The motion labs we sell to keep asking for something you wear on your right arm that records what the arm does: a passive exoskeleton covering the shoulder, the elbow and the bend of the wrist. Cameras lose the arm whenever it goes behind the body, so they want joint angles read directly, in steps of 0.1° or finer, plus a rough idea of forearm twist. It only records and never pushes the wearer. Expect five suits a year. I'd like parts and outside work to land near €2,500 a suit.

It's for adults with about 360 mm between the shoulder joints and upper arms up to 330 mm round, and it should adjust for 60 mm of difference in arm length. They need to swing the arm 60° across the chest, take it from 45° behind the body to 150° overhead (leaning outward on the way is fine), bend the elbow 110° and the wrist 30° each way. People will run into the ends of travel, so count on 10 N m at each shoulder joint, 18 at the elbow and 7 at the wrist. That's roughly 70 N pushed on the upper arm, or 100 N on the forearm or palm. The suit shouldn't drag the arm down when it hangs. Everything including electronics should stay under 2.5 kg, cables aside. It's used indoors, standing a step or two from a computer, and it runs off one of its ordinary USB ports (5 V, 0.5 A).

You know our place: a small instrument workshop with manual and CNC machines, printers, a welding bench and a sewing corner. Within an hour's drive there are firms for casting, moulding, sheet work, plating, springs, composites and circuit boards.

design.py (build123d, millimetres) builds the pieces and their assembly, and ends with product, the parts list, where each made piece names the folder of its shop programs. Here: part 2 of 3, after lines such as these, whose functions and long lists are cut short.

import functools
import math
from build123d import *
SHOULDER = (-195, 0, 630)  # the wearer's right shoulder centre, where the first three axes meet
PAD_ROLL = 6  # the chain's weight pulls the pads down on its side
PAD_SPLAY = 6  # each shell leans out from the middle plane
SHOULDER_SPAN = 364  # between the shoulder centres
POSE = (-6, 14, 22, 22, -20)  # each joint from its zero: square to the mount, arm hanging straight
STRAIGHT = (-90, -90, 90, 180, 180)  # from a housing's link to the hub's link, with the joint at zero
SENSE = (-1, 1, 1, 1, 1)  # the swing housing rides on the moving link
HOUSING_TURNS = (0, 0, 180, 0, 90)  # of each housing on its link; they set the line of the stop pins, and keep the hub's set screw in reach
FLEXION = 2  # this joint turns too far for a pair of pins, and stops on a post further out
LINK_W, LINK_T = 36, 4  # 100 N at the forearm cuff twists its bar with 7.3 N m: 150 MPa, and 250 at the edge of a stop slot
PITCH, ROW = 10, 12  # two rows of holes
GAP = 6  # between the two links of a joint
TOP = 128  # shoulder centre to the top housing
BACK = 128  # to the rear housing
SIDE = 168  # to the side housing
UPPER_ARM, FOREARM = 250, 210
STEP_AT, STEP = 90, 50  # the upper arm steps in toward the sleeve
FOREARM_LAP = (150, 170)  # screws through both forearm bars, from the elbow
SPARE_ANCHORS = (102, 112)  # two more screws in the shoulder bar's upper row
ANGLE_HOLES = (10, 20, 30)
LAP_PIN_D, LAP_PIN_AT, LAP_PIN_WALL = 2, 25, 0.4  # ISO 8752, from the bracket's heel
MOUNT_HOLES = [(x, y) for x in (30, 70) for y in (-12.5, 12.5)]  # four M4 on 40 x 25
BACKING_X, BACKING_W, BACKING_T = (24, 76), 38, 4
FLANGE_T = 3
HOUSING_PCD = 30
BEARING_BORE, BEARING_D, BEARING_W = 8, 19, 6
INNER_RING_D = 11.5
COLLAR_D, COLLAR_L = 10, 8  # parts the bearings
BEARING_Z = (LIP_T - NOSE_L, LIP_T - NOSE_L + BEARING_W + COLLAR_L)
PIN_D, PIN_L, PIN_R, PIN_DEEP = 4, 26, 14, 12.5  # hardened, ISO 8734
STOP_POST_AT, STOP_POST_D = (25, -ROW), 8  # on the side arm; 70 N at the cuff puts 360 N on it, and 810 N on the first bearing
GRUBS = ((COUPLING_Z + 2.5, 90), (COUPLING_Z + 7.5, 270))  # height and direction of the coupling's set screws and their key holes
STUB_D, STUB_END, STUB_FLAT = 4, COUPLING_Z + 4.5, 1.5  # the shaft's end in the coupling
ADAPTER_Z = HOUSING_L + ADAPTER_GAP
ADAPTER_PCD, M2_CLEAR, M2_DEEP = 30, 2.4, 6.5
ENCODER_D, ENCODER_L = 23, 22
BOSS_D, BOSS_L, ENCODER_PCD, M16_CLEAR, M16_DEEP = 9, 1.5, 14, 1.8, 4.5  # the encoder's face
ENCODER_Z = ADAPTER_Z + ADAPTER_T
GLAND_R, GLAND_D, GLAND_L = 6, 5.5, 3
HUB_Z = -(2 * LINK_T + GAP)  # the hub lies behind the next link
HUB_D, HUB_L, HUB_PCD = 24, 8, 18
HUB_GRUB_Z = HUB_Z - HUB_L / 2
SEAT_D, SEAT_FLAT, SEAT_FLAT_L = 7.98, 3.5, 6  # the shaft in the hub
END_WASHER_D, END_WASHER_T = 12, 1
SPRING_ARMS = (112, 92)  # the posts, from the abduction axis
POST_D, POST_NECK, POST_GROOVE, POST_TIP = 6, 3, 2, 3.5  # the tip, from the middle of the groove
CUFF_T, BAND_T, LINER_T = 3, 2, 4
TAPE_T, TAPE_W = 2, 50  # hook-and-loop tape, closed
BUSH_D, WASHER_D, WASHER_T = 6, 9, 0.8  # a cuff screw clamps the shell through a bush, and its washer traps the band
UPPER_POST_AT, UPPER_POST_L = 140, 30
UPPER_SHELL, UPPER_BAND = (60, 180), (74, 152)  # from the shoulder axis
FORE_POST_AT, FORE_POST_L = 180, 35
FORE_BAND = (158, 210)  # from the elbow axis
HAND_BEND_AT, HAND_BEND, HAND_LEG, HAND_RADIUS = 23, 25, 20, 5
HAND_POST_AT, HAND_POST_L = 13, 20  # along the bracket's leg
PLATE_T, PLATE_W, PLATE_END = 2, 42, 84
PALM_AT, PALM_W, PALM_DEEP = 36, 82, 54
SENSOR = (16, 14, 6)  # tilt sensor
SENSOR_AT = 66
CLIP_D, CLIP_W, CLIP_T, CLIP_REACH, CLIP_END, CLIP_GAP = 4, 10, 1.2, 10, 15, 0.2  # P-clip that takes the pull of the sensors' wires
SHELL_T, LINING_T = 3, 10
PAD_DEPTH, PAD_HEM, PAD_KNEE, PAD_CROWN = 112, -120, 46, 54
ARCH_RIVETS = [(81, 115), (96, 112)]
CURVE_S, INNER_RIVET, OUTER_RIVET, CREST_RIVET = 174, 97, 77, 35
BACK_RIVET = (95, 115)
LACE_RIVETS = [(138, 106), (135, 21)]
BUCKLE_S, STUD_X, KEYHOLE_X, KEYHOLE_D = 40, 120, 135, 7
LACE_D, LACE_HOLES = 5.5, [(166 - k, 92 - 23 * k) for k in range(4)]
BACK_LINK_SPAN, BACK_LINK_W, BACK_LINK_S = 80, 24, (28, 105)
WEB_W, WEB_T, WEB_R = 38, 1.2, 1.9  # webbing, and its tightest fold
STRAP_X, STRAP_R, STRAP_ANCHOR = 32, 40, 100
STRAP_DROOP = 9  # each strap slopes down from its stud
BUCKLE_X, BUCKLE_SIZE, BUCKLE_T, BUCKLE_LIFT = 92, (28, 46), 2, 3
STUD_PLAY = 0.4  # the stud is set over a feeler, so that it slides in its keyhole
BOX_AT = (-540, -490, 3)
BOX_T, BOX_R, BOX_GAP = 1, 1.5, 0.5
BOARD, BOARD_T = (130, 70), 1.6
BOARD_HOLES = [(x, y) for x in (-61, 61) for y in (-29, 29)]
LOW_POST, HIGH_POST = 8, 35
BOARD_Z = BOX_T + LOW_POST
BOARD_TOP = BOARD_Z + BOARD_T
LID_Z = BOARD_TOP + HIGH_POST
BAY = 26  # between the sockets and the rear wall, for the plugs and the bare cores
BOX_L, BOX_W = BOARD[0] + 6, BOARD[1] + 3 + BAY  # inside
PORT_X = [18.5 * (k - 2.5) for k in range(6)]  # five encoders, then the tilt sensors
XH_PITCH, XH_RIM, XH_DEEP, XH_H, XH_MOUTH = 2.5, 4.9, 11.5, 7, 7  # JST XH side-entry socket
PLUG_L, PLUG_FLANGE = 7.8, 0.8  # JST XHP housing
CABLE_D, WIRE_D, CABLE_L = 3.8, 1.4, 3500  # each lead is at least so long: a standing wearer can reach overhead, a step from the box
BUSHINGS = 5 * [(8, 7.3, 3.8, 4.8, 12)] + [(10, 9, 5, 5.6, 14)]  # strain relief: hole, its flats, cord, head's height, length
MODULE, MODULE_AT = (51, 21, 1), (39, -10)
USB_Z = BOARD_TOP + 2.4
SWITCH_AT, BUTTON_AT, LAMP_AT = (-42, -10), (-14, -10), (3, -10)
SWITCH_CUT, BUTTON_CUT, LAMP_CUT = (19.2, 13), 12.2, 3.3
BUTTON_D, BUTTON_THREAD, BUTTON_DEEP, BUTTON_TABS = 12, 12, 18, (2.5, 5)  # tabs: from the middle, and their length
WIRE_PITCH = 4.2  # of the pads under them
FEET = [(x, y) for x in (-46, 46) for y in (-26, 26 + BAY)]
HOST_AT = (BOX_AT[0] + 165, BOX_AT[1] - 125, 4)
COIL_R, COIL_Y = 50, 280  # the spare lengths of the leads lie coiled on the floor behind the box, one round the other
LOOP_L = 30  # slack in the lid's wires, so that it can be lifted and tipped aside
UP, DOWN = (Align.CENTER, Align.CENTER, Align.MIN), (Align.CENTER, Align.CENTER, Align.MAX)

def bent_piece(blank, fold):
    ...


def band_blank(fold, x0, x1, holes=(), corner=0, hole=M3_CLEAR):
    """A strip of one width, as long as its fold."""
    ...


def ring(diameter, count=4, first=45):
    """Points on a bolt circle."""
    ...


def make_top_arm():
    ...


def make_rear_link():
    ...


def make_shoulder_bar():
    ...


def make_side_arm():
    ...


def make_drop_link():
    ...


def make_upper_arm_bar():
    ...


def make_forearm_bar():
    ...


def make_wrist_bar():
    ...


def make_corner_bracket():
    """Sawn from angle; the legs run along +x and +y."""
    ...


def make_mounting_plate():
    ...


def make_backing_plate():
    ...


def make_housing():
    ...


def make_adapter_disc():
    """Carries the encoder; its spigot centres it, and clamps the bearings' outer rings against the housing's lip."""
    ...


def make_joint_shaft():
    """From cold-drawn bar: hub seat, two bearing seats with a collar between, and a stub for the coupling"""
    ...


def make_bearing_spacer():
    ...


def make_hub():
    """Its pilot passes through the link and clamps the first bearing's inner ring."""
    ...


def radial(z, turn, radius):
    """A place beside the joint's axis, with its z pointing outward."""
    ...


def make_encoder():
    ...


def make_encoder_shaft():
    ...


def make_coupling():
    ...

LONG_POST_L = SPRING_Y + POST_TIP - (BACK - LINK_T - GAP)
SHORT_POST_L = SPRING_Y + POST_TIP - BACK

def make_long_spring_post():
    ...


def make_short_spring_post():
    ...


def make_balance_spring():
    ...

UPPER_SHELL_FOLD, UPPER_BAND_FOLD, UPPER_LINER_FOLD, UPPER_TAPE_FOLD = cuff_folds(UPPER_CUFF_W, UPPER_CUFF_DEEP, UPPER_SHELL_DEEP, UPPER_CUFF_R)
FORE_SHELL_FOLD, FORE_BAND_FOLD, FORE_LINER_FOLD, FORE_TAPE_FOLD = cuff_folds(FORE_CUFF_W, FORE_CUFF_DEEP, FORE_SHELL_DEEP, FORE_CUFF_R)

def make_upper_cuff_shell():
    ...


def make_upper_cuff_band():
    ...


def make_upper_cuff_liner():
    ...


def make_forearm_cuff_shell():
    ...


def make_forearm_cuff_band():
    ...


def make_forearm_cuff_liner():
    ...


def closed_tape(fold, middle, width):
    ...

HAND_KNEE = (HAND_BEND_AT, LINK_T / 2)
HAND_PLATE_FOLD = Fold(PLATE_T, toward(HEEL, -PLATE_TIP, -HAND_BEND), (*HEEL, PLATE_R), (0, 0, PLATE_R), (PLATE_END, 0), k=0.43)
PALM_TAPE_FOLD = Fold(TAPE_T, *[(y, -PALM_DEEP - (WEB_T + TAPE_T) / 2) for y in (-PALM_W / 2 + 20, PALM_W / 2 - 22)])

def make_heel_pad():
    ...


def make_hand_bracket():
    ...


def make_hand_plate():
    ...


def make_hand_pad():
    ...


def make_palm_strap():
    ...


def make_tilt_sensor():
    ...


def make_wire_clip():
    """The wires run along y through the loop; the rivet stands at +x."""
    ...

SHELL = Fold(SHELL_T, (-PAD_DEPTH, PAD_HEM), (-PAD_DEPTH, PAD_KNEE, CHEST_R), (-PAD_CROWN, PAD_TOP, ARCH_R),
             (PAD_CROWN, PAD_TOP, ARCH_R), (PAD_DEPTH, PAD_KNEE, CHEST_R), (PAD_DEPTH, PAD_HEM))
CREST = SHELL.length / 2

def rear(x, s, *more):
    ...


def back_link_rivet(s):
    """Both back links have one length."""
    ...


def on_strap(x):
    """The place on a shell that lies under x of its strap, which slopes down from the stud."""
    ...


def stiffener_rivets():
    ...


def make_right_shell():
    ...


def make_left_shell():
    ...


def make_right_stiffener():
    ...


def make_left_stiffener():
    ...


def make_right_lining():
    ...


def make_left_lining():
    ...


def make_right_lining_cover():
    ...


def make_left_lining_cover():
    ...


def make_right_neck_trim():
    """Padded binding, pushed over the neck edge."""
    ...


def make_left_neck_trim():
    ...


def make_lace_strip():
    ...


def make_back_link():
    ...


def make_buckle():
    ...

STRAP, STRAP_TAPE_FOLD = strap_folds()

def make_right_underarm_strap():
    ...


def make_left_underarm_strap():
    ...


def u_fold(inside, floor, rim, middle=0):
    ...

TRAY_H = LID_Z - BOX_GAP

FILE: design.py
TRAY = u_fold(BOX_W, BOX_T / 2, TRAY_H, BAY / 2)
REAR_WALL, PORT_Z = (BOX_W + BAY) / 2 + BOX_T, BOARD_TOP + XH_H / 2
LID = u_fold(BOX_L + 2 * BOX_GAP, LID_Z + BOX_T / 2, 0)


def socket_width(ways):
    return (ways - 1) * XH_PITCH + XH_RIM


def box_tray_blank():
    middle = (TRAY.length - BAY) / 2
    strip = band_blank(TRAY, -BOX_L / 2, BOX_L / 2, [(x, middle + y) for x, y in BOARD_HOLES], 4)
    with BuildSketch() as blank:
        add(strip)
        for x, (hole, flats, *_) in zip(PORT_X, BUSHINGS):
            with BuildSketch(mode=Mode.SUBTRACT), Locations((x, TRAY.length - TRAY_H + PORT_Z)):
                Circle(hole / 2)
                Rectangle(hole + 1, flats, mode=Mode.INTERSECT)
    return blank.face()


def box_lid_blank():
    """Its y runs along the box, its x across."""
    middle, half = LID.length / 2, BOX_W / 2 + BOX_T
    on_top = lambda x, y: (-y, middle + x)
    strip = band_blank(LID, -half - BAY / 2, half - BAY / 2, [on_top(*p) for p in BOARD_HOLES], 2)
    with BuildSketch() as blank:
        add(strip)
        with Locations(on_top(*SWITCH_AT)):
            Rectangle(*SWITCH_CUT[::-1], mode=Mode.SUBTRACT)
        for at, d in ((BUTTON_AT, BUTTON_CUT), (LAMP_AT, LAMP_CUT)):
            with Locations(on_top(*at)):
                Circle(d / 2, mode=Mode.SUBTRACT)
        with Locations((-MODULE_AT[1], LID.length - USB_Z)):
            RectangleRounded(13, 9, 2, mode=Mode.SUBTRACT)  # micro-B plug
    return blank.face()


def make_box_tray():
    return bent_piece(box_tray_blank(), TRAY)


def make_box_lid():
    return bent_piece(box_lid_blank(), LID)


def make_counter_board():
    with BuildPart() as board:
        Box(*BOARD, BOARD_T, align=UP)
        with Locations(*BOARD_HOLES):
            Hole(3.2 / 2)
    return board.part


def make_controller_module():
    with BuildPart() as module:
        Box(*MODULE, align=UP)
        with Locations((0, 0, MODULE[2])):
            Box(7, 7, 0.9, align=UP)
        with Locations((MODULE[0] / 2 - 1.5, 0, MODULE[2])):
            Box(5.6, 7.6, 2.8, align=UP)
        with Locations((MODULE[0] / 2 - 0.5, 0, USB_Z - BOARD_TOP)):
            Box(5, 6.9, 1.85, mode=Mode.SUBTRACT)
    return module.part


def xh_socket(ways):
    """The mouth lies on y = 0 and faces +y."""
    with BuildPart() as socket:
        Box(socket_width(ways), XH_DEEP, XH_H, align=(Align.CENTER, Align.MAX, Align.MIN))
        with Locations((0, 0, XH_H / 2)):
            Box(socket_width(ways) - 1.7, 2 * XH_MOUTH, 4.2, mode=Mode.SUBTRACT)
        with Locations((0, 0, XH_H)):
            Box(2, 2 * XH_MOUTH, 3, mode=Mode.SUBTRACT)  # keyway
    return socket.part


def xh_plug(ways):
    with BuildPart() as plug:
        with Locations((0, -XH_MOUTH, XH_H / 2)):
            Box(socket_width(ways) - 1.7, PLUG_L, 4.2, align=(Align.CENTER, Align.MIN, Align.CENTER))
        with Locations((0, -XH_MOUTH, XH_H / 2 + 2.1)):
            Box(1.8, PLUG_L, 0.8, align=(Align.CENTER, Align.MIN, Align.MIN))  # key
        with Locations((0, PLUG_L - XH_MOUTH, XH_H / 2)):
            Box(socket_width(ways) - 0.1, PLUG_FLANGE, 4.2, align=(Align.CENTER, Align.MAX, Align.CENTER))
    return plug.part


def cord_bushing(hole, flats, cord, head, length):
    """Two hinged halves, closed on the lead; the head seats on z = 0, and the barb snaps behind the wall."""
    neck = BOX_T + 0.2
    with BuildPart() as bushing:
        Cylinder(hole / 2 - 0.1, neck, align=DOWN)
        with Locations((0, 0, -neck)):
            Cone(hole / 2 - 0.9, hole / 2 + 0.5, length - head - neck, align=DOWN)
        Box(2 * hole, flats - 0.2, 2 * length, mode=Mode.INTERSECT)
        with BuildSketch():
            Circle(hole / 2 + 1.5)
            Rectangle(hole + 4, flats + 2.4, mode=Mode.INTERSECT)
        extrude(amount=head)
        fillet(bushing.faces().sort_by(Axis.Z)[-1].edges(), 0.8)
        Hole(cord / 2)
        Box(2 * hole, 0.3, length, align=DOWN, mode=Mode.SUBTRACT)
    return bushing.part


def usb_plug(tongue, grip):
    """The tongue points to -x, from the grip's face at x = 0."""
    with BuildPart() as plug:
        Box(*grip, align=(Align.MIN, Align.CENTER, Align.CENTER))
        fillet(plug.edges().filter_by(Axis.X), 2)
        Box(*tongue, align=(Align.MAX, Align.CENTER, Align.CENTER))
    return plug.part


def make_power_switch():
    with BuildPart() as switch:
        Box(21, 15, 2, align=UP)
        Box(19, 12.7, 11, align=DOWN)
        with BuildSketch(Plane.XZ):
            Polygon((-8.3, 2), (8.3, 2), (8.3, 5.1), (0, 3.1), (-8.3, 3.1), align=None)
        extrude(amount=5, both=True)
        with Locations((-3.5, 0, -11), (3.5, 0, -11)):
            Box(0.8, 4.8, 6.1, align=DOWN)
    return switch.part


def make_zero_button():
    with BuildPart() as button:
        Cylinder(7, 1.5, align=UP)
        chamfer(button.edges().sort_by(Axis.Z)[-1], 0.8)
        Cylinder(4.5, 1.8, align=UP)
        Cylinder(BUTTON_D / 2, BUTTON_THREAD, align=DOWN)
        Cylinder(BUTTON_D / 2 - 1, BUTTON_DEEP, align=DOWN)
        with Locations(*[(side * BUTTON_TABS[0], 0, -BUTTON_DEEP) for side in (-1, 1)]):
            Box(0.5, 2.2, BUTTON_TABS[1], align=DOWN)
    return button.part


def make_button_nut():
    with BuildPart() as nut:
        with BuildSketch():
            RegularPolygon(7, 6, major_radius=False)
            Circle(BUTTON_D / 2, mode=Mode.SUBTRACT)
        extrude(amount=-3)
    return nut.part


def make_lamp():
    with BuildPart() as lamp:
        Cylinder(1.5, 5.2, align=UP)
        fillet(lamp.edges().sort_by(Axis.Z)[-1], 1.4)
        Cylinder(1.9, 1, align=UP)
        with Locations((-1.25, 0, 0), (1.25, 0, 0)):
            Box(0.5, 0.5, 4, align=DOWN)
    return lamp.part


def make_foot():
    with BuildPart() as foot:
        Cone(4.2, 5, 3, align=DOWN)
    return foot.part


# ================================================================ standard parts
def sleeve(bore, outside, length):
    with BuildPart() as part:
        Cylinder(outside / 2, length, align=UP)
        Hole(bore / 2)
    return part.part


def bearing_ring(bore, outside):
    with BuildPart() as part:
        Cylinder(outside / 2, BEARING_W, align=UP)
        Hole(bore / 2)
        chamfer(part.edges().filter_by(GeomType.CIRCLE), 0.3)
    return part.part


def dowel(d, length):
    with BuildPart() as pin:
        Cylinder(d / 2, length, align=UP)
        chamfer(pin.edges().filter_by(GeomType.CIRCLE), d / 10)
    return pin.part


def spring_pin(d, length):
    with BuildPart() as pin:
        Cylinder(d / 2, length, align=DOWN)
        chamfer(pin.edges().filter_by(GeomType.CIRCLE), LAP_PIN_WALL / 2)
        Hole(d / 2 - LAP_PIN_WALL)
        Box(d / 8, d, length, align=(Align.CENTER, Align.MAX, Align.MAX), mode=Mode.SUBTRACT)
    return pin.part


def screw(d, length, head_d, head_h, crown, key=0):
    """A machine screw with a hexagon socket, or with a cross recess if it has no key size."""
    with BuildPart() as part:
        Cylinder(head_d / 2, head_h, align=UP)
        fillet(part.edges().sort_by(Axis.Z)[-1], crown)
        Cylinder(d / 2, length, align=DOWN)
        with BuildSketch(Plane.XY.offset(head_h)):
            if key:
                RegularPolygon(key / 2, 6, major_radius=False)
            else:
                Rectangle(d, d / 5)
                Rectangle(d / 5, d)
        extrude(amount=-0.55 * head_h, mode=Mode.SUBTRACT)
    return part.part


def set_screw(d, length, key):
    with BuildPart() as part:
        Cylinder(d / 2, length, align=DOWN)
        chamfer(part.edges().sort_by(Axis.Z)[0], d / 8)
        with BuildSketch():
            RegularPolygon(key / 2, 6, major_radius=False)
        extrude(amount=-0.4 * length, mode=Mode.SUBTRACT)
    return part.part


def make_lock_nut():
    with BuildPart() as nut:
        Cylinder(2.6, 4, align=UP)
        fillet(nut.edges().sort_by(Axis.Z)[-1], 0.5)
        with BuildSketch():
            RegularPolygon(5.5 / 2, 6, major_radius=False)
        extrude(amount=2.4)
        Hole(3 / 2)
    return nut.part


def standoff(length, stud=0):
    """Hexagonal, M3: tapped at both ends, or with a stud below."""
    deep = min(8, length - 2)
    with BuildPart() as post:
        with BuildSketch():
            RegularPolygon(5.5 / 2, 6, major_radius=False, rotation=30)
        extrude(amount=length)
        with Locations((0, 0, length)):
            Hole(3 / 2, deep)
        if stud:
            Cylinder(3 / 2, stud, align=DOWN)
        else:
            Cylinder(3 / 2, deep, align=UP, mode=Mode.SUBTRACT)
    return post.part


def rivet(d, grip):
    """As set, with a round head at each end."""
    head, high = 0.875 * d, 0.6 * d
    with BuildPart() as part:
        with BuildSketch(Plane.XZ):
            with BuildLine():
                RadiusArc((0, high), (head, 0), (head**2 + high**2) / (2 * high))
                Polyline((head, 0), (d / 2, 0), (d / 2, -grip), (head, -grip))
                RadiusArc((head, -grip), (0, -grip - high), (head**2 + high**2) / (2 * high))
                Line((0, -grip - high), (0, high))
            make_face()
        revolve(axis=Axis.Z)
    return part.part


# ================================================================ where everything stands
def frame(origin, x, z):
    return Plane(origin, x_dir=x, z_dir=z).location


FLIP = Rot(180, 0, 0)
PADS = Pos(SHOULDER) * Rot(0, -PAD_ROLL, 0) * Pos(SHOULDER_SPAN / 2, 0, 0)
RIGHT = PADS * Pos(-SHOULDER_SPAN / 2, 0, 0) * Rot(0, -PAD_SPLAY, 0)
LEFT = PADS * Pos(SHOULDER_SPAN / 2, 0, 0) * Rot(0, PAD_SPLAY, 0)
SIDES = ((1, RIGHT), (-1, LEFT))
SWING = RIGHT * Rot(0, 0, POSE[0])
GIRDLE = SWING * Rot(0, POSE[1], 0)
ARM = GIRDLE * Rot(-POSE[2], 0, 0)
FORE = ARM * Pos(0, 0, -UPPER_ARM) * Rot(-POSE[3], 0, 0)
STEP_X = -SIDE - HUB_Z  # the drop link's inner face
ELBOW_X = STEP_X + STEP
WRIST_X = ELBOW_X + GAP

# Each unit's frame lies on its housing's link, with x along that link.
UNITS = [SWING * frame((0, 0, TOP), (0, 1, 0), (0, 0, 1)), SWING * frame((0, BACK, 0), (0, 0, 1), (0, 1, 0)), GIRDLE * frame((-SIDE, 0, 0), (0, 1, 0), (-1, 0, 0)),
         ARM * frame((ELBOW_X, 0, -UPPER_ARM), (0, 0, 1), (-1, 0, 0)), FORE * frame((WRIST_X, 0, -FOREARM), (0, 0, 1), (-1, 0, 0))]
HOUSINGS = [unit * Rot(0, 0, turn) for unit, turn in zip(UNITS, HOUSING_TURNS)]
HOUSING_LINKS = [unit * Pos(0, 0, -LINK_T) for unit in UNITS]
HUB_LINKS = [unit * Rot(0, 0, zero + sense * angle) * Pos(0, 0, HUB_Z) for unit, zero, sense, angle in zip(UNITS, STRAIGHT, SENSE, POSE)]
HUBS = [h * Rot(0, 0, sense * angle) for h, sense, angle in zip(HOUSINGS, SENSE, POSE)]  # at a joint's zero, the coupling's set screws face their key holes
PINS = [[] if k == FLEXION else [h * Pos(x, y, PIN_DEEP - PIN_L) for x, y in ring(2 * PIN_R, 2, 0)] for k, h in enumerate(HOUSINGS)]
STOP_POST = UNITS[FLEXION] * Pos(STOP_POST_AT)

BRACKETS = [SWING * frame((0, BACK + LINK_T, TOP + LINK_T), (0, -1, 0), (1, 0, 0)), GIRDLE * frame((-SIDE - LINK_T, BACK - GAP, 0), (1, 0, 0), (0, 0, -1)),
            ARM * frame((STEP_X, 0, -STEP_AT), (1, 0, 0), (0, -1, 0)), ARM * frame((ELBOW_X, 0, -STEP_AT), (-1, 0, 0), (0, -1, 0))]


def bracket_lap(bracket, leg, holes, under_head, outside=True):
    """Four screws through one leg of a bracket; their heads lie under_head inside its outer face."""
    spot = (lambda a, row: (a, under_head, row)) if leg == "x" else (lambda a, row: (under_head, a, row))
    way = Vector(0, -1, 0) if leg == "x" else Vector(-1, 0, 0)
    return [BRACKETS[bracket] * frame(spot(a, row), (0, 0, 1), way if outside else -way) for a in holes for row in (-ROW, ROW)]


OUTER_HOLES, END_HOLES = ANGLE_HOLES[1:], ANGLE_HOLES[::2]
LAPS = [bracket_lap(0, "x", OUTER_HOLES, 0), bracket_lap(0, "y", OUTER_HOLES, 0), bracket_lap(1, "x", OUTER_HOLES, LINK_T * 2, False), bracket_lap(1, "y", OUTER_HOLES, 0),
        bracket_lap(2, "y", END_HOLES, -LINK_T), bracket_lap(2, "x", OUTER_HOLES, LINK_T, False), bracket_lap(3, "y", OUTER_HOLES, LINK_T, False),
        [HUB_LINKS[3] * Pos(x, row, 2 * LINK_T) for x in FOREARM_LAP for row in (-ROW, ROW)]]
PINNED_LAPS = (0, 1, 2, 3, 5)
LAP_PINS = [Pos((b.position - a.position) / 2) * a for n in PINNED_LAPS for a, b in zip(LAPS[n][:2], LAPS[n][2:])]  # midway between the screws of each row
SPARE_SCREWS = [GIRDLE * frame((-x, BACK + HUB_Z, ROW), (1, 0, 0), (0, -1, 0)) for x in SPARE_ANCHORS]

SPRING_POSTS = [GIRDLE * frame((-SPRING_ARMS[0], BACK - LINK_T - GAP, -ROW), (1, 0, 0), (0, 1, 0)), SWING * frame((ROW, BACK, SPRING_ARMS[1]), (1, 0, 0), (0, 1, 0))]
HOOKS = [(post * Pos(0, 0, length - POST_TIP)).position for post, length in zip(SPRING_POSTS, (LONG_POST_L, SHORT_POST_L))]
SPRING_WAY = (HOOKS[1] - HOOKS[0]).normalized()
SPRING_L = (HOOKS[1] - HOOKS[0]).length - POST_D
SPRING_PLACE = Plane(HOOKS[0] + SPRING_WAY * POST_D / 2, z_dir=SPRING_WAY).location

UPPER_CUFF = ARM * frame((ELBOW_X + LINK_T + UPPER_POST_L, 0, 0), (0, 0, -1), (1, 0, 0))
FORE_CUFF = FORE * frame((WRIST_X + LINK_T + FORE_POST_L, 0, 0), (0, 0, -1), (1, 0, 0))
HAND = HUB_LINKS[4] * Rot(0, 0, -90)
HAND_PLATE = HAND * Location((0, *HAND_KNEE), (HAND_BEND, 0, 0)) * Pos(0, 0, -LINK_T / 2 - HAND_POST_L - PLATE_T / 2)
UPPER_POSTS = [UPPER_CUFF * Pos(UPPER_POST_AT, row, 0) * FLIP for row in (-ROW, ROW)]
FORE_POSTS = [FORE_CUFF * Pos(FORE_POST_AT, row, 0) * FLIP for row in (-ROW, ROW)]
HAND_POSTS = [HAND_PLATE * Pos(row, HAND_POST_AT, PLATE_T / 2) for row in (-ROW, ROW)]
CUFF_GRIP = CUFF_T + BAND_T + WASHER_T
POSTS = [(p, UPPER_POST_L, CUFF_GRIP) for p in UPPER_POSTS] + [(p, FORE_POST_L, CUFF_GRIP) for p in FORE_POSTS] + [(p, HAND_POST_L, PLATE_T) for p in HAND_POSTS]
PALM = HAND_PLATE * Pos(0, PALM_AT, PLATE_T / 2) * Rot(0, 0, 90)
PALM_RIVETS = [HAND_PLATE * Pos(row, PALM_AT, PLATE_T / 2 + WEB_T) for row in (-ROW, ROW)]
CLIP, CLIP_GRIP = PALM_RIVETS[1] * Pos(-CLIP_REACH, 0), 2 * CLIP_T + CLIP_GAP
SENSORS = [HAND_PLATE * Pos(0, SENSOR_AT, PLATE_T / 2), FORE_CUFF * Pos(FORE_POST_AT - 12, 0, 0) * FLIP]


def on_shell(side, x, s, height=0.0):
    """A place on the outside of a shell."""
    return dict(SIDES)[side] * SHELL.at(s, side * x, SHELL_T / 2 + height)


ROUND_PLAY = 0.1  # a rivet's flat head on a curved sheet
FLAT_RIVETS = [on_shell(side, *p) for side, _ in SIDES for p in (*ARCH_RIVETS, rear(*BACK_RIVET), *LACE_RIVETS)]
LINK_RIVETS = [on_shell(side, *back_link_rivet(s), SHELL_T) for s in BACK_LINK_S for side, _ in SIDES]
CURVED_RIVETS = [on_shell(side, *p) for side, _ in SIDES for p in stiffener_rivets()[3:]]
CREST_PLACE = on_shell(-1, CREST_RIVET, CREST)
ANCHORS = [on_shell(side, *rear(*on_strap(STRAP_ANCHOR)), WEB_T) for side, _ in SIDES]
BUCKLES = [on_shell(side, *on_strap(BUCKLE_X), BUCKLE_LIFT) * Rot(0, 0, 90 - (90 - STRAP_DROOP) * side) for side, _ in SIDES]
STRAPS = [place * Pos(side * STUD_X, 0, PAD_HEM + BUCKLE_S) * Rot(0, -side * STRAP_DROOP, 0) * frame((-side * STUD_X, 0, 0), (0, 0, side), (0, 1, 0)) for side, place in SIDES]
STUDS = [on_shell(side, STUD_X, BUCKLE_S) for side, _ in SIDES]
MOUNT_SCREWS = [HUB_LINKS[0] * Pos(x, y, LINK_T) for x, y in MOUNT_HOLES]
BOX = Pos(BOX_AT)
PORTS = [BOX * Pos(x, BOARD[1] / 2, BOARD_TOP) for x in PORT_X]
ENTRIES = [BOX * frame((x, REAR_WALL, PORT_Z), (1, 0, 0), (0, 1, 0)) for x in PORT_X]
USB = BOX * Pos(MODULE_AT[0] + MODULE[0] / 2 + 2.5, MODULE_AT[1], USB_Z)
ON_LID = BOX * Pos(0, 0, LID_Z + BOX_T)
ALONG_X = Rot(0, 0, -90)  # lays the lid's y along x

if __name__ == "__main__":
    housing, adapter, shaft, hub, bracket = make_housing(), make_adapter_disc(), make_joint_shaft(), make_hub(), make_corner_bracket()
    encoder, rotor, coupling = make_encoder(), make_encoder_shaft(), make_coupling()
    inner_ring, outer_ring = bearing_ring(BEARING_BORE, INNER_RING_D), bearing_ring(INNER_RING_D + 0.4, BEARING_D)
    spacer, stop_pin, lap_pin, nut = make_bearing_spacer(), dowel(PIN_D, PIN_L), spring_pin(LAP_PIN_D, 2 * LINK_T), make_lock_nut()
    pan_16, pan_10, pan_6, button_10 = screw(3, 16, 5.6, 2.4, 1.3), screw(3, 10, 5.6, 2.4, 1.3), screw(3, 6, 5.6, 2.4, 1.3), screw(3, 10, 5.7, 1.65, 1.4, 2)
    cap_m3, cap_m2, cap_m16, button_m4 = screw(3, 12, 5.5, 3, 0.3, 2.5), screw(2, 8, 3.8, 2, 0.2, 1.5), screw(1.6, 6, 3, 1.6, 0.15, 1.5), screw(4, 14, 7.6, 2.2, 1.9, 2.5)
    end_screw, end_washer = screw(4, 8, 7.6, 2.2, 1.9, 2.5), sleeve(4.3, END_WASHER_D, END_WASHER_T)
    large_washer, washer_m4, bush = sleeve(3.2, WASHER_D, WASHER_T), sleeve(4.3, 9, 0.8), sleeve(3.2, BUSH_D, BAND_T)
    grub_m2, grub_m3 = set_screw(2, 3, 0.9), set_screw(3, 8, 1.5)
    brass_post, fore_post, hand_post = standoff(UPPER_POST_L), sleeve(3, 6, FORE_POST_L), sleeve(3, 6, HAND_POST_L)
    lace_strip, back_link, buckle, sensor = make_lace_strip(), make_back_link(), make_buckle(), make_tilt_sensor()
    flat_rivet, curved_rivet, anchor_rivet = rivet(4, 2 * SHELL_T), rivet(4, 2 * SHELL_T + ROUND_PLAY), rivet(4, SHELL_T + WEB_T + 0.8)
    strap_tape, bushing = closed_tape(STRAP_TAPE_FOLD, 0, WEB_W), cord_bushing(*BUSHINGS[0])
    stud, stud_spacer = rivet(3, SHELL_T + BUCKLE_LIFT + BUCKLE_T + STUD_PLAY), sleeve(3.2, 6, BUCKLE_LIFT)
    low_post, high_post, foot, socket, plug = standoff(LOW_POST, 6), standoff(HIGH_POST), make_foot(), xh_socket(5), xh_plug(5)

    assembly = Compound(children=[
        RIGHT * make_right_shell(),  # Right shell-1
        LEFT * make_left_shell(),  # Left shell-1
        RIGHT * make_right_stiffener(),  # Right stiffener-1
        LEFT * make_left_stiffener(),  # Left stiffener-1
        RIGHT * make_right_lining(),  # Right lining-1
        LEFT * make_left_lining(),  # Left lining-1
        RIGHT * make_right_lining_cover(),  # Right lining cover-1
        LEFT * make_left_lining_cover(),  # Left lining cover-1
        RIGHT * make_right_neck_trim(),  # Right neck trim-1
        LEFT * make_left_neck_trim(),  # Left neck trim-1
        on_shell(1, 0, 0, -2 * SHELL_T) * lace_strip,  # Lace strip-1
        on_shell(-1, 0, 0, -SHELL_T) * Rot(0, 180, 0) * lace_strip,  # Lace strip-2
        *[frame((a.position + b.position) / 2, b.position - a.position, (0, -1, 0)) * back_link for a, b in zip(LINK_RIVETS[::2], LINK_RIVETS[1::2])],  # Back link
        STRAPS[0] * make_right_underarm_strap(),  # Right underarm strap-1
        STRAPS[1] * make_left_underarm_strap(),  # Left underarm strap-1
        *[p * strap_tape for p in STRAPS],  # Strap tape
        BUCKLES[0] * buckle,  # Black buckle-1
        BUCKLES[1] * buckle,  # Bright buckle-1
        *[p * stud_spacer for p in STUDS],  # Stud spacer
        *[p * Pos(0, 0, BUCKLE_LIFT + BUCKLE_T) * stud for p in STUDS],  # Buckle stud
        *[p * washer_m4 for p in ANCHORS],  # Anchor washer
        *[p * Pos(0, 0, 0.8) * anchor_rivet for p in ANCHORS],  # Anchor rivet
        *[p * flat_rivet for p in FLAT_RIVETS + LINK_RIVETS + [CREST_PLACE]],  # Shell rivet
        *[p * curved_rivet for p in CURVED_RIVETS],  # Arch rivet
        HUB_LINKS[0] * make_mounting_plate(),  # Mounting plate-1

        HUB_LINKS[0] * Pos(0, 0, -2 * SHELL_T - BACKING_T) * make_backing_plate(),  # Backing plate-1
        *[p * button_m4 for p in MOUNT_SCREWS],  # Mount screw

        HOUSING_LINKS[0] * make_top_arm(),  # Top arm-1
        HOUSING_LINKS[1] * make_rear_link(),  # Rear link-1
        HUB_LINKS[1] * make_shoulder_bar(),  # Shoulder bar-1
        HOUSING_LINKS[2] * make_side_arm(),  # Side arm-1
        HUB_LINKS[2] * make_drop_link(),  # Drop link-1
        HOUSING_LINKS[3] * make_upper_arm_bar(),  # Upper arm bar-1
        HUB_LINKS[3] * make_forearm_bar(),  # Forearm bar-1
        HOUSING_LINKS[4] * make_wrist_bar(),  # Wrist bar-1
        *[p * bracket for p in BRACKETS],  # Corner bracket
        *[p * lap_pin for p in LAP_PINS],  # Lap pin
        *[p * pan_16 for lap in LAPS for p in lap],  # Link screw
        *[p * Pos(0, 0, -2 * LINK_T) * FLIP * nut for lap in LAPS for p in lap],  # Link nut
        *[p * pan_10 for p in SPARE_SCREWS],  # Spare anchor screw
        *[p * Pos(0, 0, -LINK_T) * FLIP * nut for p in SPARE_SCREWS],  # Spare anchor nut
        STOP_POST * Pos(0, 0, HUB_Z) * sleeve(4, STOP_POST_D, LINK_T + GAP),  # Stop post-1
        STOP_POST * button_m4,  # Stop post screw-1
        SPRING_POSTS[0] * make_long_spring_post(),  # Long spring post-1
        SPRING_POSTS[1] * make_short_spring_post(),  # Short spring post-1
        *[p * Pos(0, 0, -LINK_T) * FLIP * pan_10 for p in SPRING_POSTS],  # Spring post screw
        SPRING_PLACE * make_balance_spring(),  # Balance spring-1

        *[h * housing for h in HOUSINGS],  # Housing
        *[p * stop_pin for pins in PINS for p in pins],  # Stop pin
        *[h * Pos(x, y, FLANGE_T) * cap_m3 for h in HOUSINGS for x, y in ring(HOUSING_PCD)],  # Housing screw
        *[h * Pos(x, y, -LINK_T) * FLIP * nut for h in HOUSINGS for x, y in ring(HOUSING_PCD)],  # Housing nut
        *[h * Pos(0, 0, z) * outer_ring for h in HOUSINGS for z in BEARING_Z],  # Bearing outer ring
        *[h * Pos(0, 0, z) * inner_ring for h in HUBS for z in BEARING_Z],  # Bearing inner ring
        *[h * Pos(0, 0, BEARING_Z[1] - COLLAR_L) * spacer for h in HOUSINGS],  # Bearing spacer
        *[h * Pos(0, 0, ADAPTER_Z) * adapter for h in HOUSINGS],  # Adapter disc
        *[h * Pos(x, y, ENCODER_Z) * cap_m2 for h in HOUSINGS for x, y in ring(ADAPTER_PCD, 2, 0)],  # Adapter screw
        *[h * Pos(0, 0, ENCODER_Z) * encoder for h in HOUSINGS],  # Encoder
        *[h * Pos(x, y, ADAPTER_Z) * FLIP * cap_m16 for h in HOUSINGS for x, y in ring(ENCODER_PCD, 3, 0)],  # Encoder screw
        *[h * rotor for h in HUBS],  # Encoder shaft
        *[h * coupling for h in HUBS],  # Coupling
        *[h * radial(z, turn, STUB_FLAT + 3) * grub_m2 for h in HUBS for z, turn in GRUBS],  # Coupling set screw
        *[h * shaft for h in HUBS],  # Joint shaft
        *[h * hub for h in HUBS],  # Hub
        *[h * Pos(x, y, HUB_Z - HUB_L) * FLIP * cap_m3 for h in HUBS for x, y in ring(HUB_PCD)],  # Hub screw
        *[h * radial(HUB_GRUB_Z, 90, SEAT_FLAT + 8) * grub_m3 for h in HUBS],  # Hub set screw
        *[h * Pos(0, 0, HUB_Z - HUB_L) * FLIP * end_washer for h in HUBS],  # End washer
        *[h * Pos(0, 0, HUB_Z - HUB_L - END_WASHER_T) * FLIP * end_screw for h in HUBS],  # End screw with thread lock

        *[p * brass_post for p in UPPER_POSTS],  # Upper cuff post
        *[p * fore_post for p in FORE_POSTS],  # Forearm cuff post
        *[p * hand_post for p in HAND_POSTS],  # Hand post
        *[p * Pos(0, 0, length + LINK_T) * pan_10 for p, length, _ in POSTS],  # Post screw
        *[p * Pos(0, 0, -CUFF_T - BAND_T) * bush for p in UPPER_POSTS + FORE_POSTS],  # Cuff bush
        *[p * Pos(0, 0, -CUFF_GRIP) * large_washer for p in UPPER_POSTS + FORE_POSTS],  # Cuff washer
        *[p * Pos(0, 0, -grip) * FLIP * button_10 for p, _, grip in POSTS],  # Cuff screw
        UPPER_CUFF * make_upper_cuff_shell(),  # Upper cuff shell-1
        UPPER_CUFF * make_upper_cuff_band(),  # Upper cuff band-1
        UPPER_CUFF * make_upper_cuff_liner(),  # Upper cuff liner-1
        UPPER_CUFF * closed_tape(UPPER_TAPE_FOLD, sum(UPPER_BAND) / 2, TAPE_W),  # Upper cuff tape-1
        FORE_CUFF * make_forearm_cuff_shell(),  # Forearm cuff shell-1
        FORE_CUFF * make_forearm_cuff_band(),  # Forearm cuff band-1
        FORE_CUFF * make_forearm_cuff_liner(),  # Forearm cuff liner-1
        FORE_CUFF * closed_tape(FORE_TAPE_FOLD, sum(FORE_BAND) / 2, TAPE_W),  # Forearm cuff tape-1
        HAND * make_hand_bracket(),  # Hand bracket-1
        HAND_PLATE * make_hand_plate(),  # Hand plate-1
        HAND_PLATE * Pos(0, 0, -PLATE_T / 2 - LINER_T) * make_hand_pad(),  # Hand pad-1
        HAND_PLATE * HAND_PLATE_FOLD.at(0, height=-PLATE_T / 2 - LINER_T) * make_heel_pad(),  # Heel pad-1
        PALM * make_palm_strap(),  # Palm strap-1
        PALM * closed_tape(PALM_TAPE_FOLD, 0, WEB_W),  # Palm tape-1
        PALM_RIVETS[0] * rivet(4, PLATE_T + WEB_T),  # Palm rivet-1
        CLIP * make_wire_clip(),  # Wire clip-1
        PALM_RIVETS[1] * Pos(0, 0, CLIP_GRIP) * rivet(4, PLATE_T + WEB_T + CLIP_GRIP),  # Clip rivet-1
        *[p * sensor for p in SENSORS],  # Tilt sensor

        BOX * make_box_tray(),  # Box tray-1
        BOX * ALONG_X * make_box_lid(),  # Box lid-1
        *[BOX * Pos(x, y, 0) * foot for x, y in FEET],  # Foot
        *[BOX * Pos(x, y, BOARD_Z) * FLIP * low_post for x, y in BOARD_HOLES],  # Board standoff
        *[BOX * Pos(x, y, BOARD_TOP) * high_post for x, y in BOARD_HOLES],  # Lid standoff
        *[p * pan_6 for x, y in BOARD_HOLES for p in (BOX * Pos(x, y, 0) * FLIP, ON_LID * Pos(x, y, 0))],  # Box screw
        BOX * Pos(0, 0, BOARD_Z) * make_counter_board(),  # Counter board-1
        BOX * Pos(*MODULE_AT, BOARD_TOP) * make_controller_module(),  # Controller module-1
        *[p * socket for p in PORTS[:5]],  # Encoder socket
        *[p * plug for p in PORTS[:5]],  # Encoder plug
        PORTS[5] * xh_socket(6),  # Sensor socket-1
        PORTS[5] * xh_plug(6),  # Sensor plug-1
        *[p * bushing for p in ENTRIES[:5]],  # Encoder lead bushing
        ENTRIES[5] * cord_bushing(*BUSHINGS[5]),  # Sensor lead bushing-1
        USB * usb_plug((5.5, 6.9, 1.85), (20, 11, 7)),  # USB micro plug-1
        Pos(HOST_AT) * Rot(0, 0, 90) * usb_plug((12, 12, 4.5), (28, 16, 8)),  # USB host plug-1
        ON_LID * Pos(SWITCH_AT) * make_power_switch(),  # Power switch-1
        ON_LID * Pos(BUTTON_AT) * make_zero_button(),  # Zero button-1
        ON_LID * Pos(*BUTTON_AT, -BOX_T) * make_button_nut(),  # Button nut-1
        ON_LID * Pos(*LAMP_AT, -BOX_T - 1) * make_lamp(),  # Lamp-1
    ])

    # ------------------------------------------------------------ names of copies
    def one(*pieces):
        return [f"{piece}-1" for piece in pieces]

    def some(piece, *numbers):
        return [f"{piece}-{n}" for n in numbers]

    def share(piece, k, count=1):
        """The k-th set of count copies."""
        return some(piece, *range(k * count + 1, (k + 1) * count + 1))

    def cuff(k, limb):
        return one(*[f"{limb} cuff {part}" for part in ("shell", "band", "liner", "tape")]) + share("Cuff bush", k, 2) + share("Cuff washer", k, 2)

    def stop_pins(k):
        before = sum(map(len, PINS[:k]))
        return some("Stop pin", *range(before + 1, before + len(PINS[k]) + 1))

    def housing_side(k):
        counts = {"Housing": 1, "Housing screw": 4, "Housing nut": 4, "Bearing outer ring": 2, "Bearing spacer": 1,
                  "Adapter disc": 1, "Adapter screw": 2, "Encoder": 1, "Encoder screw": 3}
        return stop_pins(k) + [name for piece, count in counts.items() for name in share(piece, k, count)]

    def hub_side(k):
        counts = {"Bearing inner ring": 2, "Encoder shaft": 1, "Coupling": 1, "Coupling set screw": 2, "Joint shaft": 1, "Hub": 1, "Hub screw": 4,
                  "Hub set screw": 1, "End washer": 1, "End screw with thread lock": 1}
        return [name for piece, count in counts.items() for name in share(piece, k, count)]

    def pins_of(n):
        return share("Lap pin", PINNED_LAPS.index(n), 2) if n in PINNED_LAPS else []

    def laps(*numbers):
        return [name for n in numbers for name in share("Link screw", n, 4) + share("Link nut", n, 4) + pins_of(n)]

    def posts(k, piece):
        return some(piece, 1, 2) + share("Post screw", k, 2) + share("Cuff screw", k, 2)

    HUB_LINK_NAMES = one("Mounting plate", "Shoulder bar", "Drop link", "Forearm bar", "Hand bracket")
    BODIES = {
        "pads": one("Right shell", "Left shell", "Mounting plate") + hub_side(0),
        "swing link": one("Top arm", "Rear link", "Corner bracket", "Short spring post") + ["Spring post screw-2"] + laps(0, 1) + housing_side(0) + housing_side(1),
        "shoulder link": one("Shoulder bar", "Side arm", "Long spring post", "Spring post screw", "Stop post", "Stop post screw") + ["Corner bracket-2"] + laps(2, 3)
        + some("Spare anchor screw", 1, 2) + some("Spare anchor nut", 1, 2) + hub_side(1) + housing_side(2),
        "upper arm": one("Drop link", "Upper arm bar") + cuff(0, "Upper") + some("Corner bracket", 3, 4) + laps(4, 5, 6)
        + posts(0, "Upper cuff post") + hub_side(2) + housing_side(3),
        "forearm": one("Forearm bar", "Wrist bar") + cuff(1, "Forearm") + ["Tilt sensor-2"] + laps(7)
        + posts(1, "Forearm cuff post") + hub_side(3) + housing_side(4),
        "hand": one("Hand bracket", "Hand plate", "Hand pad", "Heel pad", "Palm strap", "Palm tape", "Palm rivet", "Wire clip", "Clip rivet", "Tilt sensor")
        + posts(2, "Hand post") + hub_side(4)}
    BODY_NAMES = list(BODIES)
    CARRIERS = ("swing link", "swing link", "shoulder link", "upper arm", "forearm")  # of the five encoders
    FIRST = ({"shoulder abduction": 40, "shoulder flexion": -20}, {"shoulder flexion": 60}, {"shoulder abduction": -32}, {}, {})

    def point(place, x=0, y=0, z=0):
        return [round(v, 3) for v in (place * Pos(x, y, z)).position]

    def way(place, x=0, y=0, z=1):
        return [round(v, 6) for v in ((place * Pos(x, y, z)).position - place.position).normalized()]

    # ------------------------------------------------------------ order of assembly
    # Set screws and screws in tapped metal get medium thread lock, or a nylon patch where they pass through ABS. The coupling's set screws are
    # started early and tightened last, through the key holes. The leads pass their holes in the box before their crimps go into the plugs.
    # The tapes are sewn on before their bands are wrapped
    def put(names, place=None, towards=(0, 0, 1), travel=20, **more):
        return {"put": names, **({"from": way(place, *towards), "travel": travel} if place else {}), **more}

    def each(names, places, towards=(0, 0, 1), travel=20):
        return [put([name], place, towards, travel) for name, place in zip(names, places)]

    def group(name, steps, place=None, towards=(0, 0, 1), travel=20):
        return [{"group": name, "steps": steps}, put([f"@{name}"], place, towards, travel)]

    BELOW = (0, 0, -1)

    def unit_steps(k):
        """Bearings onto the shaft, the shaft into the housing, the housing onto its link, then the encoder."""
        h, rings = HOUSINGS[k], list(zip(share("Bearing inner ring", k, 2), share("Bearing outer ring", k, 2)))
        spindle = [put(share("Joint shaft", k)), put(list(rings[0]), h, BELOW, 30), put(share("Bearing spacer", k), h), put(list(rings[1]), h, travel=15)]
        coupling_steps = [put(share("Coupling", k)), *each(share("Coupling set screw", k, 2), [HUBS[k] * radial(z, turn, 0) for z, turn in GRUBS])]
        sensor_steps = [put(share("Encoder", k) + share("Encoder shaft", k)), put(share("Adapter disc", k), h, BELOW, 15), put(share("Encoder screw", k, 3), h, BELOW, 20),
                        *group(f"coupling {k + 1}", coupling_steps, h, BELOW, 15)]
        bearing_steps = [put(share("Housing", k)), *([put(stop_pins(k), h, BELOW)] if PINS[k] else []), *group(f"spindle {k + 1}", spindle, h, travel=50)]
        return [*group(f"housing {k + 1}", bearing_steps, h, travel=30), put(share("Housing screw", k, 4), h, travel=35), put(share("Housing nut", k, 4), h, BELOW),
                *group(f"sensor {k + 1}", sensor_steps, h), put(share("Adapter screw", k, 2), h, travel=35)]

    def hub_steps(k):
        return [put(share("Hub", k), HUBS[k], BELOW, 15), put(share("Hub screw", k, 4), HUBS[k], BELOW, 15)]

    def lock_steps(k):
        h = HUBS[k]
        return [put(share("End washer", k), h, BELOW, 8), put(share("End screw with thread lock", k), h, BELOW, 10), put(share("Hub set screw", k), h, (0, 1, 0), 15)]

    def lap_steps(n):
        pins = [put(pins_of(n), LAPS[n][0], travel=10)] if pins_of(n) else []
        return [*pins, put(share("Link screw", n, 4), LAPS[n][0], travel=18), put(share("Link nut", n, 4), LAPS[n][0], BELOW, 9)]

    def fitted(name, steps, n, towards=BELOW):
        """A piece or group that goes onto lap n and is screwed there."""
        return [*(group(name, steps, LAPS[n][0], towards, 10) if steps else [put([name], LAPS[n][0], towards, 10)]), *lap_steps(n)]

    def cuff_steps(k, limb, place, *extras):
        steps = [put(one(f"{limb} cuff shell")), put(one(f"{limb} cuff band"), in_place="wound"), put(one(f"{limb} cuff tape"), place, (1, 0, 0), 130),
                 put(some(f"{limb} cuff post", 1, 2), place, BELOW, 10), put(share("Cuff bush", k, 2), place, travel=12), put(share("Cuff washer", k, 2), place, travel=12),
                 put(share("Cuff screw", k, 2), place, travel=14), put(one(f"{limb} cuff liner"), place, (1, 0, 0), 130), *extras]
        return [*group(f"{limb.lower()} cuff", steps, place), put(share("Post screw", k, 2), place, BELOW, 15)]

    def shell_steps(k, name):
        side, place = SIDES[k]
        return [put(one(f"{name} shell")), put(one(f"{name} stiffener"), place, BELOW, 240), put(share("Lace strip", k), place, (side, 0, 0), 60),
                *each(share("Shell rivet", k, 5), FLAT_RIVETS[5 * k:])]

    def padding_steps(k, name):
        side, place = SIDES[k]
        return [put(one(f"{name} neck trim"), place, (side, 0, 0), 100), put(one(f"{name} lining"), place, BELOW, 240), put(one(f"{name} lining cover"), place, BELOW, 240),
                put(share("Stud spacer", k), STUDS[k]), put(one(f"{('Black', 'Bright')[k]} buckle"), STUDS[k]), put(share("Buckle stud", k), STUDS[k]),
                put(one(f"{name} underarm strap"), in_place="threaded"), put(share("Strap tape", k), STRAPS[k], (-side, 0, 0), 45),
                put(share("Anchor washer", k), ANCHORS[k]), put(share("Anchor rivet", k), ANCHORS[k])]

    right_pad = [*shell_steps(0, "Right"), *each(some("Arch rivet", 1, 2, 3), CURVED_RIVETS),
                 *group("mount", [put(one("Mounting plate")), *hub_steps(0)], RIGHT), put(one("Backing plate"), RIGHT, BELOW),
                 put(share("Mount screw", 0, 4), RIGHT), *padding_steps(0, "Right")]
    left_pad = [*shell_steps(1, "Left"), *each(some("Arch rivet", 4, 5, 6), CURVED_RIVETS[3:]), put(["Shell rivet-15"], CREST_PLACE), *padding_steps(1, "Left")]
    swing_link = [put(one("Top arm")), *unit_steps(0), *fitted("Corner bracket-1", None, 0, (0, 0, 1)), *fitted("rear link", [put(one("Rear link")), *unit_steps(1)], 1),
                  put(one("Short spring post"), SPRING_POSTS[1]), put(["Spring post screw-2"], SPRING_POSTS[1], BELOW)]
    shoulder_link = [put(one("Shoulder bar")), *hub_steps(1), put(one("Long spring post"), SPRING_POSTS[0]), put(one("Spring post screw"), SPRING_POSTS[0], BELOW),
                     put(some("Spare anchor screw", 1, 2), SPARE_SCREWS[0]), put(some("Spare anchor nut", 1, 2), SPARE_SCREWS[0], BELOW), *fitted("Corner bracket-2", None, 2),
                     *fitted("side arm", [put(one("Side arm")), *unit_steps(2), put(one("Stop post"), STOP_POST, BELOW), put(one("Stop post screw"), STOP_POST)], 3)]
    upper_bar = [put(one("Upper arm bar")), *unit_steps(3), *fitted("Corner bracket-4", None, 6, (0, 0, 1))]
    upper_arm = [put(one("Drop link")), *hub_steps(2), *fitted("Corner bracket-3", None, 4), *fitted("upper arm bar", upper_bar, 5), *cuff_steps(0, "Upper", UPPER_CUFF)]
    forearm = [put(one("Forearm bar")), *hub_steps(3), *fitted("wrist bar", [put(one("Wrist bar")), *unit_steps(4)], 7, (0, 0, 1))]
    hand_plate = [put(one("Hand plate")), put(some("Hand post", 1, 2), HAND_PLATE), put(share("Cuff screw", 2, 2), HAND_PLATE, BELOW), put(one("Palm strap"), in_place="wound"),
                  put(one("Palm tape"), PALM, (1, 0, 0), 50), put(one("Wire clip"), HAND_PLATE), put(one("Palm rivet", "Clip rivet"), HAND_PLATE),
                  put(one("Hand pad"), HAND_PLATE, BELOW, 10), put(one("Heel pad"), HAND, BELOW, 10), put(one("Tilt sensor"), HAND_PLATE)]
    hand = [put(one("Hand bracket")), *hub_steps(4)]
    board_steps = [put(one("Counter board")), put(one("Controller module", "Sensor socket") + share("Encoder socket", 0, 5), BOX)]
    lid_steps = [put(one("Box lid")), put(one("Power switch", "Zero button"), BOX, travel=25), put(one("Button nut", "Lamp"), BOX, BELOW, 50)]
    box_steps = [put(one("Box tray")), put(share("Foot", 0, 4), BOX, BELOW), put(share("Board standoff", 0, 4), BOX, travel=50), put(some("Box screw", 1, 3, 5, 7), BOX, BELOW),
                 *group("board", board_steps, BOX, travel=50), put(share("Lid standoff", 0, 4), BOX, travel=40),
                 put(share("Encoder lead bushing", 0, 5) + one("Sensor lead bushing"), BOX, (0, 1, 0)), put(share("Encoder plug", 0, 5) + one("Sensor plug"), BOX, (0, 1, 0), 9),
                 *group("lid", lid_steps, BOX, travel=55), put(some("Box screw", 2, 4, 6, 8), BOX), put(one("USB micro plug"), BOX, (1, 0, 0))]
    ORDER = [*right_pad, *group("left pad", left_pad, PADS, (1, 0, 0), 60), put(some("Back link", 1, 2), PADS, (0, 1, 0)), *each(some("Shell rivet", 11, 12, 13, 14), LINK_RIVETS),
             *group("swing link", swing_link, HUBS[0], travel=150), *lock_steps(0), *group("shoulder link", shoulder_link, HUBS[1], BELOW, 22), *lock_steps(1),
             *group("upper arm", upper_arm, HUBS[2], BELOW, 20), *lock_steps(2), *group("forearm", forearm, HUBS[3], BELOW, 20), *lock_steps(3),
             *group("hand", hand, HUBS[4], BELOW, 20), *lock_steps(4), *cuff_steps(1, "Forearm", FORE_CUFF, put(["Tilt sensor-2"], SENSORS[1])),
             *group("hand plate", hand_plate, HAND_PLATE, (0, 1, -1), 40), put(share("Post screw", 2, 2), HAND_PLATE, travel=12),
             put(one("Balance spring"), SWING, (0, 1, 0)), *group("counter box", box_steps, BOX), put(one("USB host plug"), BOX)]

    # ------------------------------------------------------------ cables and cords
    def cable(d, finish, first, spots, last):
        """Through (body, point) in turn; first and last are the directions at its ends."""
        at = [Vector(p) for _, p in spots]
        ways = [first, *(((b - a).normalized() + (c - b).normalized()).normalized() for a, b, c in zip(at, at[1:], at[2:])), last]
        return {"d": d, "finish": finish, "through": [[body, list(p), [round(v, 4) for v in w]] for (body, _), p, w in zip(spots, at, ways)]}

    def coil(start, radius, turns, pitch):
        """Whole turns beside start, where the lead runs toward -y, to its right or, with a negative radius, to its left; each lies on the next."""
        x, y, z = start
        return [("pads", (round(x + radius * (1 - math.cos(n * math.pi / 3)), 2), round(y - abs(radius) * math.sin(n * math.pi / 3), 2), round(z + pitch * (turns - n / 6), 2)))
                for n in range(6 * turns + 1)]

    def to_port(spots, k, lowest, pitch, x=0, bunch=(0, 0)):
        """From spots through as many turns as make up the lead's length, through its bushing and into its plug."""
        head, length = BUSHINGS[k][3:]
        outside, inside = point(ENTRIES[k], *bunch, head + 6), point(ENTRIES[k], *bunch, head - length - 1)
        start, radius = (BOX_AT[0] + PORT_X[k] + x, BOX_AT[1] + COIL_Y, lowest), COIL_R + PORT_X[k] - PORT_X[0] + x
        line = [p for _, p in spots] + [start, outside]
        turns = math.ceil((CABLE_L - sum(map(math.dist, line, line[1:]))) / (math.tau * radius))
        onward = [*[(start[0], outside[1] + y, lowest) for y in (70, 55)], outside, point(ENTRIES[k], *bunch, head), point(ENTRIES[k], *bunch, head - length + 2), inside,
                  point(PORTS[k], x * XH_PITCH / 1.5, PLUG_L - XH_MOUTH, XH_H / 2)]
        return spots + coil(start, -radius, turns, pitch) + [("pads", p) for p in onward]

    def encoder_cable(k, carried, hanging):
        tip = point(HOUSINGS[k], GLAND_R, 0, ENCODER_Z + ENCODER_L + GLAND_L)
        spots = [(CARRIERS[k], p) for p in (tip, *carried)] + [("pads", p) for p in hanging]
        return cable(CABLE_D, "black rubber", way(HOUSINGS[k]), to_port(spots, SOCKETS[k], 2, 4.4), (0, -1, 0))

    def in_clip(n, y):
        x, z = ring(2.6, 6, 0)[n]
        return "hand", point(CLIP, x, y, CLIP_T + CLIP_D / 2 + z)

    def sensor_wire(n, finish, lead):
        """Three wires of each tilt sensor leave the back of the hand as one bundle. A sleeve fills them out to 5 in their bushing"""
        first, spots = lead(n, 1.6 * (n % 3 - 1))
        x = 1.5 * (n - 2.5)
        spread = [("hand", (-352, -268, 176 + 2.5 * n)), ("hand", (-380, -258, 150 + 4 * n)), ("pads", (-430 + x, -200, 100 + 3 * n)), ("pads", (BOX_AT[0] + PORT_X[5] + 14 + x, -130, 40))]
        return cable(WIRE_D, finish, first, to_port(spots + spread, 5, 5, 1.5, x, ring(3, 6, 0)[(3, 2, 4, 1, 5, 0)[n]]), (0, -1, 0))

    def hand_lead(n, x):
        return way(SENSORS[0], 0, -1, 0), [("hand", point(SENSORS[0], x, -SENSOR[1] / 2, SENSOR[2] / 2 + 0.5)), in_clip(n, CLIP_W / 2 + 2), in_clip(n, 0), in_clip(n, -CLIP_W / 2 - 1),
                                           ("hand", point(CLIP, x / 2 - 3, -CLIP_W / 2 - 8, 10)), ("hand", point(CLIP, x - 7, -2, 18))]

    def forearm_lead(n, y):
        return way(SENSORS[1], 1, 0, 0), [("forearm", point(SENSORS[1], SENSOR[0] / 2, y, SENSOR[2] / 2 + 0.5)), ("forearm", point(SENSORS[1], 36, y, 7)),
                                          ("hand", point(HAND_PLATE, y, 2, 6)), in_clip(n, -CLIP_W / 2 - 6), in_clip(n, 0), in_clip(n, CLIP_W / 2 + 1)]

    def panel_wire(at, x, deep, finish):
        top, pad = point(ON_LID, at[0] + x, at[1], -deep), point(BOX, at[0] + math.copysign(WIRE_PITCH / 2, x), at[1], BOARD_TOP)
        loop = [(7, top[2] - 6), (LOOP_L - 7, pad[2] + 18), (LOOP_L, pad[2] + 11), (LOOP_L - 7, pad[2] + 5), (7, pad[2] + 5)]
        return cable(1.2, finish, (0, 0, -1), [("pads", p) for p in (top, *[(top[0], top[1] + y, round(z, 2)) for y, z in loop], pad)], (0, 0, -1))

    def lace(*holes):
        """From behind one eye, across the front, in at the other."""
        ends = [on_shell(side, *LACE_HOLES[n]) for side, n in holes]
        middle = (ends[0].position + ends[1].position) / 2 + Vector(0, -1 - 3.2 * (holes[0][1] > holes[1][1]), 0)
        return cable(3, "black fabric", (0, -1, 0), [("pads", point(ends[0], z=-2 * SHELL_T)), ("pads", middle), ("pads", point(ends[1], z=-2 * SHELL_T))], (0, 1, 0))

    def lace_end(side, drift, length):
        eye = on_shell(side, *LACE_HOLES[3])
        x, y, z = point(eye)
        return cable(3, "black fabric", (0, -1, 0), [("pads", point(eye, z=-2 * SHELL_T)), ("pads", (x + drift / 2, y - 8, z - 14)), ("pads", (x + drift, y - 8, z - 70)), ("pads", (x + drift - 4, y - 8, z - length))], (0, 0, -1))

    SOCKETS = (3, 2, 0, 1, 4)  # of the five encoders; each lead is fast in the bushing that faces its own socket
    # Electrics: one rail, 5 V from the computer's USB socket, 0.5 A at most, about 0.25 A in use.
    #   USB lead -> controller module (0.1 A, on while plugged in) -> 0.5 A resettable fuse -> power switch -> 5 V for the encoders and the lamp,
    #   and a regulator that makes 3.3 V, 15 mA for the tilt sensors and the pull-ups.
    #   Five encoders, 30 mA each: a shielded five-core cable each (ground with the shield, 5 V, A, B, index; open collector) to sockets J1 to J5,
    #   counted in the module's hardware, 4096 counts a turn.
    #   Two tilt sensors, 3.3 V, 1 mA each: three wires each (ground, supply, signal) to socket J6 and two analogue inputs.
    #   Zero button and lamp: two wires each to the board. There is no motor, brake or fan, and so no stop button.
    CABLES = [
        encoder_cable(0, [(-238, 19, 820), (-256, 62, 799), (-272, 145, 752), (-279, 162, 663)],
                      [(-298, 160, 600), (-326, 156, 512), (-335, 145, 440), (-324, 108, 318), (-316, 70, 185), (-335, 30, 77), (-400, -10, 30), (-505, -110, 30)]),
        encoder_cable(1, [point(UNITS[1], -16, 5, 72), point(UNITS[1], -90, -15, 76)], [(-240, 190, 430), (-284, 125, 300), (-298, 75, 176), (-328, 40, 73), (-400, 2, 32), (-522, -105, 36)]),
        encoder_cable(2, [(-435, 14, 617), (-444, 10, 556)], [(-453, 0, 464), (-465, -20, 355), (-505, -50, 170), (-570, -120, 62)]),
        encoder_cable(3, [(-382, -72, 398), (-385, -88, 348)], [(-384, -100, 285), (-401, -110, 243), (-452, -118, 165), (-550, -135, 58)]),
        encoder_cable(4, [(-410, -213, 247)], [(-428, -200, 214), (-414, -180, 160), (-412, -140, 90), (-480, -125, 36)]),
        *[sensor_wire(n, finish, lead) for n, (finish, lead) in enumerate(
            [("dark red plastic", forearm_lead), ("white plastic", forearm_lead), ("red plastic", forearm_lead), ("orange plastic", hand_lead), ("blue plastic", hand_lead), ("grey plastic", hand_lead)])],
        cable(3.5, "black rubber", (1, 0, 0), [("pads", point(USB, 20)), ("pads", point(USB, 50, -6, -2)), *coil((HOST_AT[0], HOST_AT[1] + 70, 2), COIL_R, 2, 3.7),
                                               ("pads", (HOST_AT[0], HOST_AT[1] + 28, HOST_AT[2]))], (0, -1, 0)),
        *[panel_wire(at, side * x, deep, finish) for at, x, deep in ((SWITCH_AT, 3.5, 17.1), (BUTTON_AT, BUTTON_TABS[0], BUTTON_DEEP + BUTTON_TABS[1]), (LAMP_AT, 1.25, BOX_T + 5)) for side, finish in ((-1, "red plastic"), (1, "black plastic"))],
        lace((1, 0), (-1, 0)), lace((1, 1), (-1, 2)), lace((1, 2), (-1, 1)), lace((1, 3), (-1, 3)), lace_end(-1, 16, 380), lace_end(1, 30, 150)]

    # ------------------------------------------------------------ pieces
    def made(name, material, finish, **more):
        return {name: {"folder": name.lower().replace(" ", "_"), "material": material, "finish": finish, **more}}

    def bought(what, *names, **more):
        return {name: {"bought": what, **more} for name in names}

    def thread(d, start, end, male=False):
        return {"male": male, "d": d, "pitch": {1.6: 0.35, 2: 0.4, 3: 0.5, 4: 0.7, 12: 0.75}[d], "from": list(start), "to": list(end)}

    def tapped(*spans):
        return [thread(3, (0, 0, a), (0, 0, b)) for a, b in spans]

    SOFT, HARD, STRONG, BRIGHT, GLOSS = "aluminium 5052-H32", "aluminium 6061-T6", "aluminium 7075-T6", "plain aluminium", "gloss black plastic"
    ENCODER = "incremental optical rotary encoder 23 x 22, 1024 pulses with index, 4 mm shaft, 5 V 30 mA, open collector"
    BUTTON = "stainless push button with nut, 12 mm barrel, momentary, 36 V 2 A"
    PIECES = {}
